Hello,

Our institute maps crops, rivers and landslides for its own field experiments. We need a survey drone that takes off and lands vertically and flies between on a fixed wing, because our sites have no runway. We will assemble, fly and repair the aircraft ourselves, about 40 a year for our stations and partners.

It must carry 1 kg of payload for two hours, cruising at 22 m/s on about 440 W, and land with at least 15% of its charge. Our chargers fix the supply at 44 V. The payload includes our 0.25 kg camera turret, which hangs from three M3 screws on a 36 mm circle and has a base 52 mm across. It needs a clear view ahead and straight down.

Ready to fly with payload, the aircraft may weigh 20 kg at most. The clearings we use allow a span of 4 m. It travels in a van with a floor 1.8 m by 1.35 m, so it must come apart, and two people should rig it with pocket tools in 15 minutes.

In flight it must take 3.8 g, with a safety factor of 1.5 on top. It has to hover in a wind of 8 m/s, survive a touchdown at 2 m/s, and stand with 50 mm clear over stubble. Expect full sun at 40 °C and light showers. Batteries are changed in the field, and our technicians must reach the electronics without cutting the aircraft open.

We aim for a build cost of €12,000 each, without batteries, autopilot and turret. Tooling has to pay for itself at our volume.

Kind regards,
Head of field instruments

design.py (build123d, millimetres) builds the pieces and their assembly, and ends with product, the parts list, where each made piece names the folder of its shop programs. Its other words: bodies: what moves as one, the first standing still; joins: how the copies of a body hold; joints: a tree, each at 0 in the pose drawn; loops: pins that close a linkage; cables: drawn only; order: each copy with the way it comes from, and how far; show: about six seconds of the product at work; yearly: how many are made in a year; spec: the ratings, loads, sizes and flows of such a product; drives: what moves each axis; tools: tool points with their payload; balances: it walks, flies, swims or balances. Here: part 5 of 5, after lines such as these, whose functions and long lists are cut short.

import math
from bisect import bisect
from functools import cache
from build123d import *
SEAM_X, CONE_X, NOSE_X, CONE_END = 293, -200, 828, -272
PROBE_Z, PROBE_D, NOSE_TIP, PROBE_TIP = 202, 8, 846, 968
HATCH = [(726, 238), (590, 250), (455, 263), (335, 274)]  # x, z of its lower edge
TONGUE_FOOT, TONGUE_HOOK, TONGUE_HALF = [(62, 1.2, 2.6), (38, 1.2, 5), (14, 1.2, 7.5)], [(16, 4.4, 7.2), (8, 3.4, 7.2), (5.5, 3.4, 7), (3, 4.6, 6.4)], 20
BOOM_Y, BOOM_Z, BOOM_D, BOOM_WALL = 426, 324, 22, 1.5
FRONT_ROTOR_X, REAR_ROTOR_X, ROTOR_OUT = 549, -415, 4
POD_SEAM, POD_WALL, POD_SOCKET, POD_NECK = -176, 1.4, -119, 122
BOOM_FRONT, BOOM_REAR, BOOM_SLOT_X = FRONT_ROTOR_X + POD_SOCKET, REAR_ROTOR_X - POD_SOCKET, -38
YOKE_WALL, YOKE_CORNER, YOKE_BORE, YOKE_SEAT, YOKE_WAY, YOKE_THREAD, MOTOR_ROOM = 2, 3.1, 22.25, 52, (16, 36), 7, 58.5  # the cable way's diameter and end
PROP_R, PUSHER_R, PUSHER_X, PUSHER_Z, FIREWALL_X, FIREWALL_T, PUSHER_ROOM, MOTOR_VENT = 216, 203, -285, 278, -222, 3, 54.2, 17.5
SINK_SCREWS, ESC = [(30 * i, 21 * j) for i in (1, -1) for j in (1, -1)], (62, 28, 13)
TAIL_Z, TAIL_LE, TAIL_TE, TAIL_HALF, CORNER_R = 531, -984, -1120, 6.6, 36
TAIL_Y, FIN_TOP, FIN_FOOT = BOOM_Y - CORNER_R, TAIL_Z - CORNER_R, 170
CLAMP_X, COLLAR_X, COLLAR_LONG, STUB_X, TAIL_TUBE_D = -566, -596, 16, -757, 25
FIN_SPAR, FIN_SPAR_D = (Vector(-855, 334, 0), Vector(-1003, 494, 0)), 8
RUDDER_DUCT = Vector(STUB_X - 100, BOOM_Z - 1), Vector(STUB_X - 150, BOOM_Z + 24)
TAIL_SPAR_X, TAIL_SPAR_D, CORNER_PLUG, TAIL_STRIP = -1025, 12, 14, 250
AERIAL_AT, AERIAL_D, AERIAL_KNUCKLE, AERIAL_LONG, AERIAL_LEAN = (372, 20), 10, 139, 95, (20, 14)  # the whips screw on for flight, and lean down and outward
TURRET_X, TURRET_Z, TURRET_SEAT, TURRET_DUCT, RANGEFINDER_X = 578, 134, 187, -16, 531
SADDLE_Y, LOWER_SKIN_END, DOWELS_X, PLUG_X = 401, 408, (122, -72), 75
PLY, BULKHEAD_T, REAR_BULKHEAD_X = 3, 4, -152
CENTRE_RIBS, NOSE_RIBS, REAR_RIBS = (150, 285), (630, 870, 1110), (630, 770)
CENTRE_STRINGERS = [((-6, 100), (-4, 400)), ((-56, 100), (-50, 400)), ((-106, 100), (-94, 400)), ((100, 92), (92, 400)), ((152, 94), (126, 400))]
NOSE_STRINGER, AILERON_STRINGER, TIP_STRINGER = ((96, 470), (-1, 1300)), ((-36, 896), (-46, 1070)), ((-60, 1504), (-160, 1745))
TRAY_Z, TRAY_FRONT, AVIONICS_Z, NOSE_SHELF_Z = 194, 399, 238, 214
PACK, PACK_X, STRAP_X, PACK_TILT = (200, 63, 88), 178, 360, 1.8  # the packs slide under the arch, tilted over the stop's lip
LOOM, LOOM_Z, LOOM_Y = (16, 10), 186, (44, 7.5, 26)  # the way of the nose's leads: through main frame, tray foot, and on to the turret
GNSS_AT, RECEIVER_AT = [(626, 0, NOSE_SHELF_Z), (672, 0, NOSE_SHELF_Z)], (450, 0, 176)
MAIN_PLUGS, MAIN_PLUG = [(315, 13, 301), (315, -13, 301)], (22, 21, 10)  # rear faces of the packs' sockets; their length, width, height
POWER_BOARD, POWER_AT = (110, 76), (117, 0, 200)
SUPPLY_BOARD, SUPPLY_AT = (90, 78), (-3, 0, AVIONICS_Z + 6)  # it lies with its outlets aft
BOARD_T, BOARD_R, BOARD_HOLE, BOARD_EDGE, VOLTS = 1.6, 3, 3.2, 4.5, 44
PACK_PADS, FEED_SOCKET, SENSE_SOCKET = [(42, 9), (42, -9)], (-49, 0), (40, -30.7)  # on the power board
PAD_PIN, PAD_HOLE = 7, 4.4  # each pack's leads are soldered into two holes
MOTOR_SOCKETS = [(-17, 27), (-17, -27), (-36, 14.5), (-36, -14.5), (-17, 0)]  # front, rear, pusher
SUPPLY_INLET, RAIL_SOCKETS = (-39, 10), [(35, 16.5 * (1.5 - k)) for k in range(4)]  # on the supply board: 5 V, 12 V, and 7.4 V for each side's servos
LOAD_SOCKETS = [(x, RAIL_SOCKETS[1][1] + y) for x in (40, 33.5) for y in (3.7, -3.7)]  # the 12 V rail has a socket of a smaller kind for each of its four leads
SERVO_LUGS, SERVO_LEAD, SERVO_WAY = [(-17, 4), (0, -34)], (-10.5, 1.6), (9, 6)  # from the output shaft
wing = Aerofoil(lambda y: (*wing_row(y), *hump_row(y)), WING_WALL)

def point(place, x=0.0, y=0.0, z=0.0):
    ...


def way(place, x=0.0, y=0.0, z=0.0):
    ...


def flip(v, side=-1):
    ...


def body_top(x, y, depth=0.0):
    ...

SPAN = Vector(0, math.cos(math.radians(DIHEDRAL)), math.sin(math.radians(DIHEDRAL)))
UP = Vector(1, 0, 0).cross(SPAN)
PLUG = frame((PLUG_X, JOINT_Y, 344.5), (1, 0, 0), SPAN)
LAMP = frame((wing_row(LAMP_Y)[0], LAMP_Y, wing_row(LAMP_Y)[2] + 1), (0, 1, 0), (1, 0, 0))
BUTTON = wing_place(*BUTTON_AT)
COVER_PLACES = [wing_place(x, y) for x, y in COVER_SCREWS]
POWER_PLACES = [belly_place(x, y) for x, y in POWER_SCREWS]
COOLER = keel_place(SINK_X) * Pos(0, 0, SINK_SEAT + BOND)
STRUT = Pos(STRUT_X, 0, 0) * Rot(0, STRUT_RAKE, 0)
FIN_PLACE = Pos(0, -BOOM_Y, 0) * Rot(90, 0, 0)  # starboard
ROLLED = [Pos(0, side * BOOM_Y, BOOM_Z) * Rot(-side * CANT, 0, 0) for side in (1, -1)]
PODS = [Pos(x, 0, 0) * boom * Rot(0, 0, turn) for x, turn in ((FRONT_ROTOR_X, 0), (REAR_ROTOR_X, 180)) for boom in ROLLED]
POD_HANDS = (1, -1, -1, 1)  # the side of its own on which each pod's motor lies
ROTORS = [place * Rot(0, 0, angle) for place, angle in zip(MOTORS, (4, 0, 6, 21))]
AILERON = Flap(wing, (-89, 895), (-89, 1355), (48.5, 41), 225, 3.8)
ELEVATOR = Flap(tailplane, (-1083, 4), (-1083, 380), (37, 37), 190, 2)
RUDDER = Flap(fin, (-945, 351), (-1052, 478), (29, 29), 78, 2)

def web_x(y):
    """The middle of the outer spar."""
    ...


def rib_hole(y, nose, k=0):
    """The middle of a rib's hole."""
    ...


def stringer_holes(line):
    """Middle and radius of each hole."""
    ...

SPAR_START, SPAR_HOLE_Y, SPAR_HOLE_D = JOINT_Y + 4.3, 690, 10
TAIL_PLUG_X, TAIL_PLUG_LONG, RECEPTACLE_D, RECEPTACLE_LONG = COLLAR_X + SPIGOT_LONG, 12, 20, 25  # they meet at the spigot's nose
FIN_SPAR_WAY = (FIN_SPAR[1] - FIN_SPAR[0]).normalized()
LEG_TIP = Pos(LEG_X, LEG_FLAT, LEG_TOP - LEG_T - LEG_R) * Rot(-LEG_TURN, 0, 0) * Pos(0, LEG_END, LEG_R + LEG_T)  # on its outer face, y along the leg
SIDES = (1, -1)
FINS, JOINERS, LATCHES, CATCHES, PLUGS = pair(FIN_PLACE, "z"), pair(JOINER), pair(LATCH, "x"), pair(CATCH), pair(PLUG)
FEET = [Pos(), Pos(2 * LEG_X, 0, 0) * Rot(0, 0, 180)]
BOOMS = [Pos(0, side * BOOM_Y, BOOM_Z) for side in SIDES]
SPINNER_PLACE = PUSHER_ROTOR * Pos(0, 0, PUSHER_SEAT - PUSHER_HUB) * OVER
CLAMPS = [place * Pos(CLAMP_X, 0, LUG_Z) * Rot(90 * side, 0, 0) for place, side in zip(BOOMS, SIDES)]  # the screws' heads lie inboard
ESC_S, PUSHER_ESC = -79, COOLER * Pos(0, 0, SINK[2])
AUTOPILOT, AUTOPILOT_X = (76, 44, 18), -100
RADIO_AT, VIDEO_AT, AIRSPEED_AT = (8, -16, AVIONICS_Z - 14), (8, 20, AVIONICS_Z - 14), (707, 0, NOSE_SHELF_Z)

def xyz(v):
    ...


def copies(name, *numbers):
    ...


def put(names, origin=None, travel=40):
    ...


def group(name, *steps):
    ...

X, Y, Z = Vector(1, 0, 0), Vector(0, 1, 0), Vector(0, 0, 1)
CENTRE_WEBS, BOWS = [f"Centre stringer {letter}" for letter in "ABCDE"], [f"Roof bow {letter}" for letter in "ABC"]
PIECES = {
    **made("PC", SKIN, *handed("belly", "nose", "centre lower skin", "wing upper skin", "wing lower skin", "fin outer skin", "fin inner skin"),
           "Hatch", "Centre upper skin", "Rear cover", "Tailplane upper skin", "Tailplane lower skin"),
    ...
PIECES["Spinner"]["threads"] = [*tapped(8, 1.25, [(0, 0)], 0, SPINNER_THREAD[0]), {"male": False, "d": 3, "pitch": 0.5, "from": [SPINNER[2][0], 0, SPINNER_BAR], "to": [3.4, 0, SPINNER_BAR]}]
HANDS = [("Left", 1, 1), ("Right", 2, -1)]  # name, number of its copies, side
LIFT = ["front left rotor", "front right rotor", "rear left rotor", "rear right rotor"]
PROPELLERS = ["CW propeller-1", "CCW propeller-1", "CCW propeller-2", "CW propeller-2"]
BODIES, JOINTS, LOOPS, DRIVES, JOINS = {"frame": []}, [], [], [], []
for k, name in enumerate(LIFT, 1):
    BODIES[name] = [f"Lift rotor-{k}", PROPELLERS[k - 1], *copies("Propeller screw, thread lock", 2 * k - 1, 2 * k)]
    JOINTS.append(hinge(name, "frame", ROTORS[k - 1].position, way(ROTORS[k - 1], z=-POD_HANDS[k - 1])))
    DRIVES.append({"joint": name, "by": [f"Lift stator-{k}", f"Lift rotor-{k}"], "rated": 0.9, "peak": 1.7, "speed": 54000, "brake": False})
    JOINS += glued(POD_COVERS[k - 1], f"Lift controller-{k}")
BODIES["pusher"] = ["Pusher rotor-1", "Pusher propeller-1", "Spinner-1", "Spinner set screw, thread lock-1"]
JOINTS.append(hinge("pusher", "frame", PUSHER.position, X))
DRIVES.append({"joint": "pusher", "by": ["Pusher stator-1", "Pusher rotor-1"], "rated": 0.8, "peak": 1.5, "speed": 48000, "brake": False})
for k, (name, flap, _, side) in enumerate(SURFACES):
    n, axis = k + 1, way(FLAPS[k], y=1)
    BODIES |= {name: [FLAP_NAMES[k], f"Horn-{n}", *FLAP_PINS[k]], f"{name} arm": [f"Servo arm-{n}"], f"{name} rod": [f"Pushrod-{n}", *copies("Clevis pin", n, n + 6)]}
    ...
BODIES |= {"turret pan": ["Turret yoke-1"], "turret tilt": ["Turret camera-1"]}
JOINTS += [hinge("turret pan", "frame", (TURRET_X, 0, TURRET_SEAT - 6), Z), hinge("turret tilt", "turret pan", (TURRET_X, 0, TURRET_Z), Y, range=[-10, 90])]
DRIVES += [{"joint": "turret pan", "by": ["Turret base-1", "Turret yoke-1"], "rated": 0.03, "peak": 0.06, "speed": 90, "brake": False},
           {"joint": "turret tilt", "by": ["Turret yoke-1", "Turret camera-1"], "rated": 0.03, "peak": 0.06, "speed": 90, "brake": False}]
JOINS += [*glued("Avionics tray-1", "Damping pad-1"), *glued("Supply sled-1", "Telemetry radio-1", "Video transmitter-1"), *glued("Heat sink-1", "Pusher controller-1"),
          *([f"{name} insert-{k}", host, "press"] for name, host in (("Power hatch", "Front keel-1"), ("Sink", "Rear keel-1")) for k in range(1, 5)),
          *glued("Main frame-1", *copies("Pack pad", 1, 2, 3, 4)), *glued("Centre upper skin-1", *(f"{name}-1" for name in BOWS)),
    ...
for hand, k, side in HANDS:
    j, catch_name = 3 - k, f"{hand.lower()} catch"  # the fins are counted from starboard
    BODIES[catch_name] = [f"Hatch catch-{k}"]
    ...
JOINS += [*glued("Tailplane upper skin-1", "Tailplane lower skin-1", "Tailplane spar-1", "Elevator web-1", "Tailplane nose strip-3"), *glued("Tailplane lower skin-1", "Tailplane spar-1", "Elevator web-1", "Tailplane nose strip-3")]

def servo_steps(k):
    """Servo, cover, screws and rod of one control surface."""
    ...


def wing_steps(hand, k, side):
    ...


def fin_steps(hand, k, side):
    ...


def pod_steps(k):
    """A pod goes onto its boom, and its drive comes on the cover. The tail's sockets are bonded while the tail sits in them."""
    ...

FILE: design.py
ORDER = [
    put("Main frame-1"), put(copies("Leg insert", 1, 2, 3, 4), -Z), *(put(f"Catch insert-{k}", way(CATCHES[k - 1], z=1)) for k in (1, 2)), put(copies("Pack socket", 1, 2), X),
    put(copies("Pack pad", 1, 2, 3, 4), -Z, 15), put("Battery tray-1", X, 200),
    *(group(f"{hand} side", put(f"{hand} belly-1"), put(f"{hand} centre lower skin-1", Z, 80), put([f"{hand} front seat-1", f"{hand} rear seat-1"], -Y * side, 90)) for hand, _, side in HANDS),
    put("@Left side", Y, 120), put("Spar bulkhead-1", -Y, 170),
    group("avionics", put("Avionics tray-1"), put(copies("Sled insert", 1, 2), Z), put("Damping pad-1", Z), put("Autopilot-1", Z)), {"put": ["@avionics"], "path": [[-10, 0, 0], [0, -150, 0]]},
    group("rear bulkhead", put("Rear bulkhead-1"), put(copies("Tray insert", 1, 2), Z)), put("@rear bulkhead", -Y, 150), put(copies("Tray screw, patch lock", 1, 2), Z),
    group("rear keel", put("Rear keel-1"), put(copies("Sink insert", 1, 2, 3, 4), way(COOLER, z=-1))), put("@rear keel", -Y, 150),
    group("front keel", put("Front keel-1"), *(put(f"Power hatch insert-{k}", way(place, z=1)) for k, place in enumerate(POWER_PLACES, 1))), put("@front keel", -Y, 150),
    group("tail cone", put("Tail cone-1"), put(copies("Firewall insert", 1, 2, 3, 4), X), put("Firewall-1", X, 90), put(copies("Firewall screw, thread lock", 1, 2, 3, 4), X),
          put(["Pusher stator-1", "Pusher rotor-1"], -X, 70), put(copies("Pusher screw, thread lock", 1, 2, 3, 4), X)), put("@tail cone", -Y, 150), put("@Right side", -Y, 120),
    put(copies("Seat washer", 1, 2), -X, 10), put(copies("Seat bolt", 1, 2), -X, 25), put(copies("Seat washer", 3, 4), X, 15), put(copies("Seat nut", 1, 2), X, 15),
    *(group(f"{hand} nose", put(f"{hand} nose-1"), put(f"{hand} hatch sill-1", -Y * side)) for hand, _, side in HANDS), put("@Left nose", Y, 120),
    group("tray foot", put("Tray foot-1"), put([*copies("Stop insert", 1, 2), "Control receiver-1"], Z)), put("@tray foot", -Y, 120),
    group("sensor shelf", put("Front frame-1"), put(["GNSS receiver-2", "Airspeed sensor-1"], Z, 15)),
    group("turret", put("Turret mount-1"), put("Rangefinder-1", Z), put(["Turret base-1", "Turret yoke-1", "Turret camera-1"], -Z), put(copies("Turret screw, thread lock", 1, 2, 3), Z),
          put("GNSS receiver-1", Z)),
    put("@sensor shelf", -Y, 120), put("@turret", -Y, 120), put("Nose ring-1", -Y, 70), put("@Right nose", -Y, 120),
    put(copies("Aerial jack", 1, 2), Z), put("Pack stop-1", Z), put(copies("Stop screw, patch lock", 1, 2), Z), put("Hatch seal-1", Z, 70),
    group("probe", put("Probe cap-1"), put("Pitot probe-1", X, 60)), put("@probe", X), put(copies("Cap screw", 1, 2, 3), X),
    put("Centre spar-1", Z, 90), put(copies("Spar washer", 1, 2), X, 10), put(copies("Spar bolt", 1, 2), X, 25), put(copies("Spar nut", 1, 2), -X, 15)]
for hand, k, side in HANDS:
    ORDER += [put([f"Centre {end} rib {letter}-{k}" for end in ("nose", "rear") for letter in "AB"], flip(UP, side), 60), put([f"{hand} front saddle-1", f"{hand} rear saddle-1"], Z, 60),
              put([*(f"{name}-{k}" for name in CENTRE_WEBS), f"{hand} centre nose strip-1"], flip(UP, side), 60), put(f"Wing socket-{k}", flip(SPAN, side), 20),
              group(f"{hand} boom", put(f"Boom-{k}"), put(f"Slot liner-{k}", way(ROLLED[k - 1], y=-side)), put(copies("Rivet nut", k, k + 2), way(ROLLED[k - 1], z=1))), put(f"@{hand} boom", X, 480),
              put(f"Boom pin-{k}", way(ROLLED[k - 1], z=-1), 15)]
# The loom is laid while the wing's top is still open. The boards and the pusher's controller go in after that, the way they come out for service.
ORDER += [group("upper skin", put("Cover frame-1"), *(put(f"Cover insert-{k}", way(place, z=1)) for k, place in enumerate(COVER_PLACES, 1)), put("Centre upper skin-1", Z), put("Arming button-1", Z),
                put([f"{name}-1" for name in BOWS], -Z)),
          put("@upper skin", Z, 80), put(["Left boom ridge-1", "Right boom ridge-1"], Z),
          group("cooler", put("Heat sink-1"), put("Pusher controller-1", way(COOLER, z=1))), put("@cooler", way(COOLER, z=-1)), put(copies("Sink screw, patch lock", 1, 2, 3, 4), way(COOLER, z=-1)),
          group("supply", put("Supply sled-1"), put("Supply board-1", Z), put(copies("Board screw", 5, 6, 7, 8), Z), put(["Telemetry radio-1", "Video transmitter-1"], -Z)),
          {"put": ["@supply"], "path": [[126, 0, 0], [0, 0, -110]]}, put(copies("Sled screw, patch lock", 1, 2), Z),
          group("power", put("Power hatch-1"), put("Power board-1", Z), put(copies("Board screw", 1, 2, 3, 4), Z)), put("@power", -Z, 70),
          *(put(f"Power hatch screw, patch lock-{k}", way(place, z=1)) for k, place in enumerate(POWER_PLACES, 1)),
          put("Cover seal-1", Z), put("Rear cover-1", Z), *(put(f"Cover screw, patch lock-{k}", way(place, z=1)) for k, place in enumerate(COVER_PLACES, 1)),
          *(step for k in range(4) for step in pod_steps(k)),
          group("legs", put("Leg bow-1"), *(put(name, way(place * LEG_TIP, z=1)) for k, place in enumerate(FEET, 1) for name in (f"Foot-{k}", copies("Foot screw, thread lock", 2 * k - 1, 2 * k)))),
          put("@legs", -Z), put(copies("Leg screw, thread lock", 1, 2, 3, 4), -Z), group("strut", put("Rear strut-1"), put("Strut core-1", way(STRUT, z=1), 240)), put("@strut", way(STRUT, z=-1), 50)]
for hand, k, side in HANDS:
    ORDER += [*wing_steps(hand, k, side), put(f"@{hand} wing", flip(SPAN, side), 180), put(f"Wing latch-{k}", way(LATCHES[k - 1], z=1)), put(f"Latch screw, patch lock-{k}", way(LATCHES[k - 1], z=-1)), *fin_steps(hand, k, side)]
ORDER += [group("elevators", put("Elevator middle rib-1"), put("Middle hinge pin-1", Y), *(step for _, k, side in HANDS for step in (
                put(f"Elevator-{k}", Y * side), put(f"Horn-{k + 2}", -Z), put(f"Hinge pin-{k + 2}", Y * side), put(f"Elevator end rib-{k}", Y * side)))),
          group("tail", put("Tailplane lower skin-1"), put("@elevators", Z), put("Elevator web-1", Z), put(["Left elevator bay-1", "Right elevator bay-1", "Tailplane spar-1"], Z),
                *(put(name, Z) for name in copies("Tailplane nose strip", 1, 2, 3)), put("Tailplane upper skin-1", Z),
                *servo_steps(2), *servo_steps(3), *(step for hand, k, side in HANDS for step in (put(f"{hand} tail corner-1", Y * side, 50), put(f"@{hand} fin", way(FINS[0], *-FIN_SPAR_WAY))))),
          put("@tail", -X, 90), *(step for k, place in enumerate(CLAMPS, 1) for step in (put(f"Clamp screw, patch lock-{k}", way(place, z=1)), put(f"Clamp nut-{k}", way(place, z=-1)))),
          *(put(name, way(place, z=-1)) for k, place in enumerate(ROTORS, 1) for name in (PROPELLERS[k - 1], copies("Propeller screw, thread lock", 2 * k - 1, 2 * k))),
          put(copies("Aerial", 1, 2), -Z, 15), put("Pusher propeller-1", -X), put("Spinner-1", -X), put("Spinner set screw, thread lock-1", way(SPINNER_PLACE, x=1), 10),
          *({"put": [f"Battery pack-{k}"], "turn": {"at": [PACK_X, 0, TRAY_Z + PLY], "axis": [0, 1, 0], "angle": -PACK_TILT}, "path": [xyz(way(Rot(0, -PACK_TILT, 0), x=172)), [0, 0, 140]]} for k in (1, 2)),
          {"put": ["Battery strap-1"], "in_place": "wound"}, put(copies("Pack plug", 1, 2), X, 15),
          group("hatch", put("Hatch-1"), put(["Hatch tongue-1", "Left hatch lip-1", "Right hatch lip-1"], -Z)),
          {"put": ["@hatch"], "turn": {"at": xyz(body_top(HATCH[0][0] - TONGUE_HOOK[1][0], 1, TONGUE_HOOK[1][1])), "axis": [0, 1, 0], "angle": 3}, "path": [[-9, 0, 1.6], [0, 0, 80]]}]
for k, place in enumerate(CATCHES, 1):
    ORDER += [put(f"{name}-{k}", way(place, z=1)) for name in ("Hatch catch", "Friction ring", "Catch screw, patch lock")]


def cable(d, finish, *points, side=1):
    """Straight runs between the points, and bends of three diameters or more."""
    points = [flip(p, side) for p in points]
    legs = [b - a for a, b in zip(points, points[1:])]
    room = [leg.length * (0.9 if k in (0, len(legs) - 1) else 0.48) for k, leg in enumerate(legs)]
    through = [(points[0], legs[0])]
    for k, (p, a, b) in enumerate(zip(points[1:], legs, legs[1:])):
        lead = min(room[k], room[k + 1], d * max(4 * math.tan(math.radians(a.get_angle(b)) / 2), 2))
        through += [(p - a.normalized() * lead, a), (p + b.normalized() * lead, b)]
    return {"d": d, "finish": finish, "through": [["frame", xyz(p), xyz(v.normalized())] for p, v in (*through, (points[-1], legs[-1]))]}


def wires(finishes, *points, side=1):
    """A lead of single wires that lie side by side."""
    middle = cable(WIRE_D * 2, None, *points, side=side)["through"]
    lead, last = [{"d": WIRE_D, "finish": finish, "through": []} for finish in finishes], Vector(middle[0][2])
    out = last.cross(Vector(1, 2, 3))
    for body, p, v in middle:
        out, last = (out - (last + Vector(v)) * out.dot(Vector(v)) / (1 + last.dot(Vector(v)))).normalized(), Vector(v)
        for k, wire in enumerate(lead):
            aside = out.rotate(Axis((0, 0, 0), v), 360 * k / len(lead)) * WIRE_D / 2 / math.sin(math.pi / len(lead))
            wire["through"].append([body, xyz(Vector(p) + aside), v])
    return lead


def riser(board_at, socket, z, dx=0.0, dy=0.0):
    """From a pin of a board's socket straight up to z."""
    x, y = board_at[0] + socket[0] + dx, board_at[1] + socket[1] + dy
    return (x, y, board_at[2] + BOARD_T), (x, y, z)


def on_autopilot(x, y, z):
    return (x, y, AUTOPILOT_TOP), (x, y, z)


def into_boom(dx, dy, dz):
    """Out through the centre wing behind the spar, and in at the boom's slot."""
    holes = [rib_hole(y, False, 1) + Vector(dx, 0, dz) for y in CENTRE_RIBS]
    return holes[0] - SPAN * 75, *holes, *((BOOM_SLOT_X + 1.5 * dx, y, BOOM_Z + 1.5 + dz) for y in (SADDLE_Y - 30, BOOM_Y + dy))


def to_nose(k):
    """Round the avionics tray, under the battery tray, and through the eyes on the keel, clear of the packs' way. k is a lead's place in the loom."""
    through_frame, through_foot, through_eye = ([(x, y, LOOM_Z) for x in xs] for xs, y in zip(((178, 310), (352, 400), (435, 542)), LOOM_Y))
    return [(x, y + 4 * (k % 3 - 1), z + 4 * (k // 3) - 2) for x, y, z in ((-10, 58, 226), (30, 43, 220), (58, 43, 219), (90, 52, 212), (152, 52, 200), *through_frame, *through_foot, *through_eye)]


def from_autopilot(k):
    """Out of its side, and into the loom."""
    x = AUTOPILOT_X + 24 - 8 * k
    return (x, AUTOPILOT[1] / 2, 250), (x, 54, 250), *to_nose(k)


def from_supply(socket, z, dy=0.0):
    """From an outlet of the supply board, which lies turned half round, up to z. dy is a pin's place on the board."""
    return riser(SUPPLY_AT, [-v for v in socket], z, 0, -dy)


def through_web(line, k, ahead):
    """Through a stringer's hole."""
    return [stringer_holes(line)[k][0] + X * ahead * dx for dx in (-10, 10)]


def servo_lead(flap, start, end, base=Pos()):
    return [point(base * flap.servo, SERVO_LEAD[0], y, SERVO_LEAD[1]) for y in (start, end)]


RED, BLACK, GREY = "red silicone", "black silicone", "dark grey PVC"
WIRE_D, TWO, THREE = 1.1, (RED, BLACK), (RED, BLACK, "white silicone")  # 26 AWG: plus, minus and signal
LOAD_WIRES = [TWO, TWO[::-1]] * 2  # the 12 V sockets stand in pairs, plus pin to plus pin
AUTOPILOT_TOP = AVIONICS_Z + 5 + AUTOPILOT[2]
POLES = [(RED, 1), (BLACK, -1)]
ESC_IN, ESC_OUT, XT90_PIN, XT60_PIN, XT30_PIN = ESC_S - ESC[0] / 2, ESC_S + ESC[0] / 2, 5.5, 3.6, 2.5
# Rails
#   44 V, 61 A in hover, 98 A in transition, 178 A peak: two 12S packs in parallel, 120 A peak each, by 10 AWG to solder pads on the power board. The two anti-spark plugs under the hatch are the main switch.
#   44 V, 15 A in hover, 35 A peak each: power board, 14 AWG through wing and boom, to four lift controllers in the pods; 35 A peak to the pusher's on its heat sink. Three phases from each to its motor.
#   44 V, 5 A fuse in a holder: power board to supply board.
#   5 V, 3 A: supply board to autopilot, which feeds radio, receiver, both GNSS receivers, airspeed sensor, rangefinder and arming button through their leads.
#   7.4 V, 5 A, twice: supply board to the autopilot's two servo rails, one for each side's aileron, elevator and rudder (1.5 A each at stall); three wires to each servo, through the wing plugs and the tail plugs.
#   12 V, 2 A: supply board to the turret and the video transmitter, and through the wing plugs to both lamps; each lead has its own socket, which no 5 V plug fits.
# Signals: the autopilot gives each controller and servo its pulses, and reads the packs' current and voltage from the power board. Until the arming button is pressed, all outputs are off.
# The turret's video goes to the video transmitter; that and the telemetry radio each have a coaxial lead to an aerial under the nose.
# The power board's leads lie in loops, on which its hatch hangs 120 under the belly. Each lift controller's leads end in bullet plugs, which draw out of the boom as its cover is lifted.
CABLES = []
for side in SIDES:
    for finish, pole in POLES:
        plug, front, y = Pos(MAIN_PLUGS[0]) * Pos(0, XT90_PIN * pole, 0), PACK_X + PACK[0], PACK[1] / 2 + 3 * pole
        CABLES += [cable(5.2, finish, (front, y, 240), (front + 28, y, 240), point(plug, front + 28 - plug.position.X), point(plug, MAIN_PLUG[0] + 20), side=side),
                   cable(5.2, finish, plug.position, *((92, plug.position.Y, z) for z in (plug.position.Z, 260 - 3 * pole)), *riser(POWER_AT, PACK_PADS[0], 260 - 3 * pole, -PAD_PIN * pole)[::-1], side=side)]
        for pod_place, socket, ahead in ((PODS[0], MOTOR_SOCKETS[0], 1), (PODS[2], MOTOR_SOCKETS[2], -1)):
            dx, y, z, loop = ahead * (3.6 - 1.8 * pole), 38 + 4 * ahead, 268 + 2 * pole, 238 - 4 * ahead - 2 * pole
            CABLES.append(cable(3.2, finish, *riser(POWER_AT, socket, loop, XT60_PIN * pole), (170, 22, loop), (170, 64, loop + 6), (110, y + 14, z), (66, y, z), (30, y, z), (dx - 22, y + 4, z + 24),
                                *into_boom(dx, 3 * pole, 2), *(point(pod_place, s, 3 * pole * ahead, rise) for s, rise in ((POD_SEAM - 15, -0.5), (POD_SEAM + 25, -0.5), (ESC_IN, 3.5))), side=side))
    for pod_place, ahead in ((PODS[0], 1), (PODS[2], -1)):
        CABLES.append(cable(1.6, GREY, *on_autopilot(AUTOPILOT_X + 18 + 5 * ahead, 16, 284), *into_boom(4.5 * ahead, 0, -2), point(pod_place, ESC_IN - 30, 0, -0.5), point(pod_place, ESC_IN, 0, 1), side=side))
    fin_place = Pos(0, BOOM_Y, 0) * Rot(90, 0, 0)
    bend = [(TAIL_SPAR_X + x, TAIL_Y + CORNER_R * math.cos(math.radians(a)), FIN_TOP + CORNER_R * math.sin(math.radians(a))) for x, a in ((12, 15), (-2, 40), (-16, 63), (-20, 80))]
    rudder_way = [*(point(fin_place, *p) for p in (RUDDER_DUCT[0], RUDDER_DUCT[1] * 1.2 - RUDDER_DUCT[0] * 0.2)), *map(flip, servo_lead(RUDDER, -60, -30, FIN_PLACE))]
    round_bay = servo_lead(ELEVATOR, -64, -30)
    elevator_way = [point(fin_place, *(FIN_SPAR[0] - FIN_SPAR_WAY * 14)), *bend, (TAIL_SPAR_X - 20, TAIL_Y - 36, TAIL_Z), *((TAIL_SPAR_X - 9.8, round_bay[0].Y + dy, TAIL_Z) for dy in (110, 0)), *round_bay]
    for n, tail_way in ((-1, rudder_way), (1, elevator_way)):
        behind_guard = [(s, y, 1.3 * n - 4) for s, y in ((-44, 12), (-27, 18), (-12, 28.8), (0, 31), (14, 28.6), (27, 19), (36, 3))]
        past_motor = [point(PODS[2], *p) for p in ((POD_SEAM, 3 * n, -5), (ESC_IN, 3 * n, -5), *behind_guard, (YOKE_SEAT, 2 * n, -2), (REAR_ROTOR_X - TAIL_PLUG_X - RECEPTACLE_LONG, 2 * n, -2))]
        CABLES += wires(THREE, *on_autopilot(AUTOPILOT_X + 18 + 1.6 * n, 16, 284), *into_boom(1.3 * n, -3 * n, -2), *past_motor, side=side)
        CABLES += wires(THREE, *(point(BOOMS[0], x, -2 * n, -1) for x in (TAIL_PLUG_X - TAIL_PLUG_LONG, STUB_X - 50)), *tail_way, side=side)
    nose_holes = [[rib_hole(y, True) + Vector(dx, 0, 0) for y in (*CENTRE_RIBS, *NOSE_RIBS)] for dx in (-1.5, 1.5)]
    CABLES += [*wires(THREE, *on_autopilot(AUTOPILOT_X + 30, 16, 272), (62, 22, 272), (72, 50, 296), *nose_holes[0][:2], point(PLUG, -3, 0, -70), point(PLUG, -3, 0, -12), side=side),
               *wires(LOAD_WIRES[2 + (side > 0)], *(flip(p, side) for p in from_supply(LOAD_SOCKETS[2 + (side > 0)], 272 + side)), (10, 8, 272), (65, 17, 272), (76, 48, 296), *nose_holes[1][:2], point(PLUG, 3, 0, -70), point(PLUG, 3, 0, -12), side=side),
               *wires(THREE, point(PLUG, -3, 0, 12), point(PLUG, -3, 0, 45), *(nose_holes[0][2] + SPAN * s for s in (-20, 20)), *(wing.middle(web_x(SPAR_HOLE_Y) + dx, SPAR_HOLE_Y) for dx in (18, -20)),
                      *(rib_hole(REAR_RIBS[1], False) + SPAN * s for s in (-20, 20)), *(point(AILERON.place, 78, y, -3) for y in (-25, 15)), *through_web(AILERON_STRINGER, 3, -1), *servo_lead(AILERON, -62, -30), side=side),
               *wires(TWO, point(PLUG, 3, 0, 12), point(PLUG, 3, 0, 45), *nose_holes[1][2:], point(LAMP, z=-36), point(LAMP, z=-13), side=side),
               # pressure hoses, with slack to be joined to the probe outside the nose
               cable(3, "clear silicone", *((x, 2, PROBE_Z) for x in (NOSE_X - 30, NOSE_X - 62)), (740, 20, 232), (668, 28, 232), (668, 5, 248), (AIRSPEED_AT[0], 5, 248), (AIRSPEED_AT[0], 5, AIRSPEED_AT[2] + 9), side=side),
               # coaxial leads
               cable(1.8, BLACK, (-10, 33.5 if side > 0 else 31, 228), (-10, 52, 228), *to_nose(5)[1:7], *((x, AERIAL_AT[1], LOOM_Z) for x in (345, AERIAL_AT[0] - 4)), side=side)]
CABLES += [cable(2.5, BLACK, point(place, ESC_OUT, hand * ROTOR_OUT + y, 5.5), point(place, -math.sqrt(26 ** 2 - y * y), hand * ROTOR_OUT + y, 5.5)) for place, hand in zip(PODS, POD_HANDS) for y in (-4, 0, 4)]
for finish, pole in POLES:
    lane = 7.2 * pole  # between the power board's sockets
    CABLES += [cable(3.2, finish, *riser(POWER_AT, MOTOR_SOCKETS[4], 248 - 2 * pole, XT60_PIN * pole), (138, lane, 248), (138, lane, 224), (108, lane, 224), (60, lane, 221), (-28, lane, 219), point(PUSHER_ESC, ESC[0] / 2, lane, 9)),
               cable(2, finish, *riser(POWER_AT, FEED_SOCKET, 257, 0, -XT30_PIN * pole), *((x, -XT30_PIN * pole, z) for x, z in ((134, 257), (134, 273), (80, 273))), *riser(SUPPLY_AT, [-v for v in SUPPLY_INLET], 273, 0, -XT30_PIN * pole)[::-1])]
    CABLES += [cable(1.6, finish, *from_supply(RAIL_SOCKETS[rail], 280, pin * pole), *on_autopilot(AUTOPILOT_X + 35, y - pin * pole, 280)[::-1]) for rail, pin, y in ((0, 1.25, -10), (2, 2, 0), (3, 2, 10))]
for n in (-1, 0, 1):
    CABLES.append(cable(2.5, BLACK, *(point(PUSHER_ESC, -ESC[0] / 2 - s, 3 * n - 8, 6) for s in (0, 10)), (-138, 2 * n - 33, 232 + 2 * n), (REAR_BULKHEAD_X - 6, -33, 252 + 2.8 * n),
                        *((x, y, PUSHER_Z + 2.6 * n) for x, y in ((FIREWALL_X + 20, -32), (FIREWALL_X - 7, -32), (FIREWALL_X - 7, -23)))))
duct, gnss_z = TURRET_X + TURRET_DUCT, NOSE_SHELF_Z + 6

CABLES += [
    cable(1.6, GREY, (AUTOPILOT_X + 20, -AUTOPILOT[1] / 2, 246), (AUTOPILOT_X + 20, -52, 246), (AUTOPILOT_X + 20, -52, 224), point(PUSHER_ESC, 10, -30, 7), point(PUSHER_ESC, 10, -ESC[1] / 2, 7)),
    *wires(THREE, *riser(POWER_AT, SENSE_SOCKET, 250), (100, -31, 250), (100, -31, 261), (150, -29, 261), (150, -27, 273), (60, -27, 273), *on_autopilot(AUTOPILOT_X + 26, -8, 275)[::-1]),
    *(wire for k, (x, _, _) in enumerate(GNSS_AT) for wire in wires(THREE, *from_autopilot(k), (562, 28, 204), (x - 30, 40, gnss_z), (x, 40, gnss_z), (x, 20, gnss_z))),
    *wires(THREE, *from_autopilot(2), (562, 34, 204), (640, 45, gnss_z + 3), (AIRSPEED_AT[0], 36, gnss_z - 1), (AIRSPEED_AT[0], 15, gnss_z - 1)),
    *wires(LOAD_WIRES[0], *from_supply(LOAD_SOCKETS[0], 268), (-34, 54, 268), *to_nose(3), (duct, 20, 212), (duct, 2, 212), (duct, 2, TURRET_SEAT)),
    *wires(LOAD_WIRES[1], *from_supply(LOAD_SOCKETS[1], 264), (-28, 52, 264), (-28, 52, 228), (-28, VIDEO_AT[1], 228), (VIDEO_AT[0] - 23.5, VIDEO_AT[1], 228)),
    *wires(THREE, *from_autopilot(1)[:11], (RECEIVER_AT[0] - 23.5, LOOM_Y[1], LOOM_Z - 2), side=-1),
    cable(2.4, GREY, *from_autopilot(0), (duct, 20, 212), (duct, 2, 212), (duct, 2, TURRET_SEAT), side=-1),
    cable(2.4, GREY, (VIDEO_AT[0] + 23.5, VIDEO_AT[1], 227), (46, VIDEO_AT[1], 227), *to_nose(4)[2:], (duct + 3, 24, 216), (duct + 3, 0, 216), (duct + 3, 0, TURRET_SEAT)),
    *wires(THREE, *from_autopilot(2), (556, 26, 194), (556, 10, 194), (RANGEFINDER_X + 10, 10, 194), side=-1),
    *wires(TWO, point(BUTTON, 6, 0, -2.6), point(BUTTON, 18, 0, -4), *through_web(CENTRE_STRINGERS[2], 1, 1), *(rib_hole(CENTRE_RIBS[0], False, 2) + SPAN * s for s in (14, -90)), *on_autopilot(AUTOPILOT_X, 18, 290)[::-1]),
    *wires(THREE, (RADIO_AT[0] - 24, 31, 228), (RADIO_AT[0] - 24, 56, 228), (-50, 56, 246), (AUTOPILOT_X + 32, 40, 250), (AUTOPILOT_X + 32, AUTOPILOT[1] / 2, 250), side=-1)]

product = {
    "name": "VTOL fixed-wing survey drone",
    "yearly": 40,
    "pieces": PIECES,
    "bodies": BODIES,
    "joins": JOINS,
    "joints": JOINTS,
    "loops": LOOPS,
    "drives": DRIVES,
    "tools": [{"on": "Turret mount-1", "at": [TURRET_X, 0, TURRET_SEAT], "payload_kg": 1}],  # the turret's 0.25 kg is part of this payload
    "balances": True,
    "cables": CABLES,
    "order": ORDER,
    "show": [{"move": {name: 1440 for name in LIFT}, "seconds": 1.5, "steady": True},
             {"move": {**{name: 2520 for name in LIFT}, "pusher": 1080, "left elevator": 22, "right elevator": -22, "turret tilt": 80}, "seconds": 1.5, "steady": True},
             {"move": {"pusher": 2160, "left aileron": 18, "right aileron": 18, "left rudder": 22, "right rudder": 22, "turret pan": 60}, "seconds": 1.5, "steady": True},
             {"move": {"pusher": 3240, "left aileron": -18, "right aileron": -18, "left rudder": -22, "right rudder": -22, "left elevator": 0, "right elevator": 0, "turret pan": -60}, "seconds": 1.5, "steady": True}],
    # Of the packs' 1332 Wh, two hours of cruise take 880, three minutes of hover 135 and the transitions 25, which leaves a reserve of a fifth.
    "spec": {"size": [None, 3600, None], "grams": 14500, "volts": VOLTS, "watts": 440, "run_hours": 2},
}
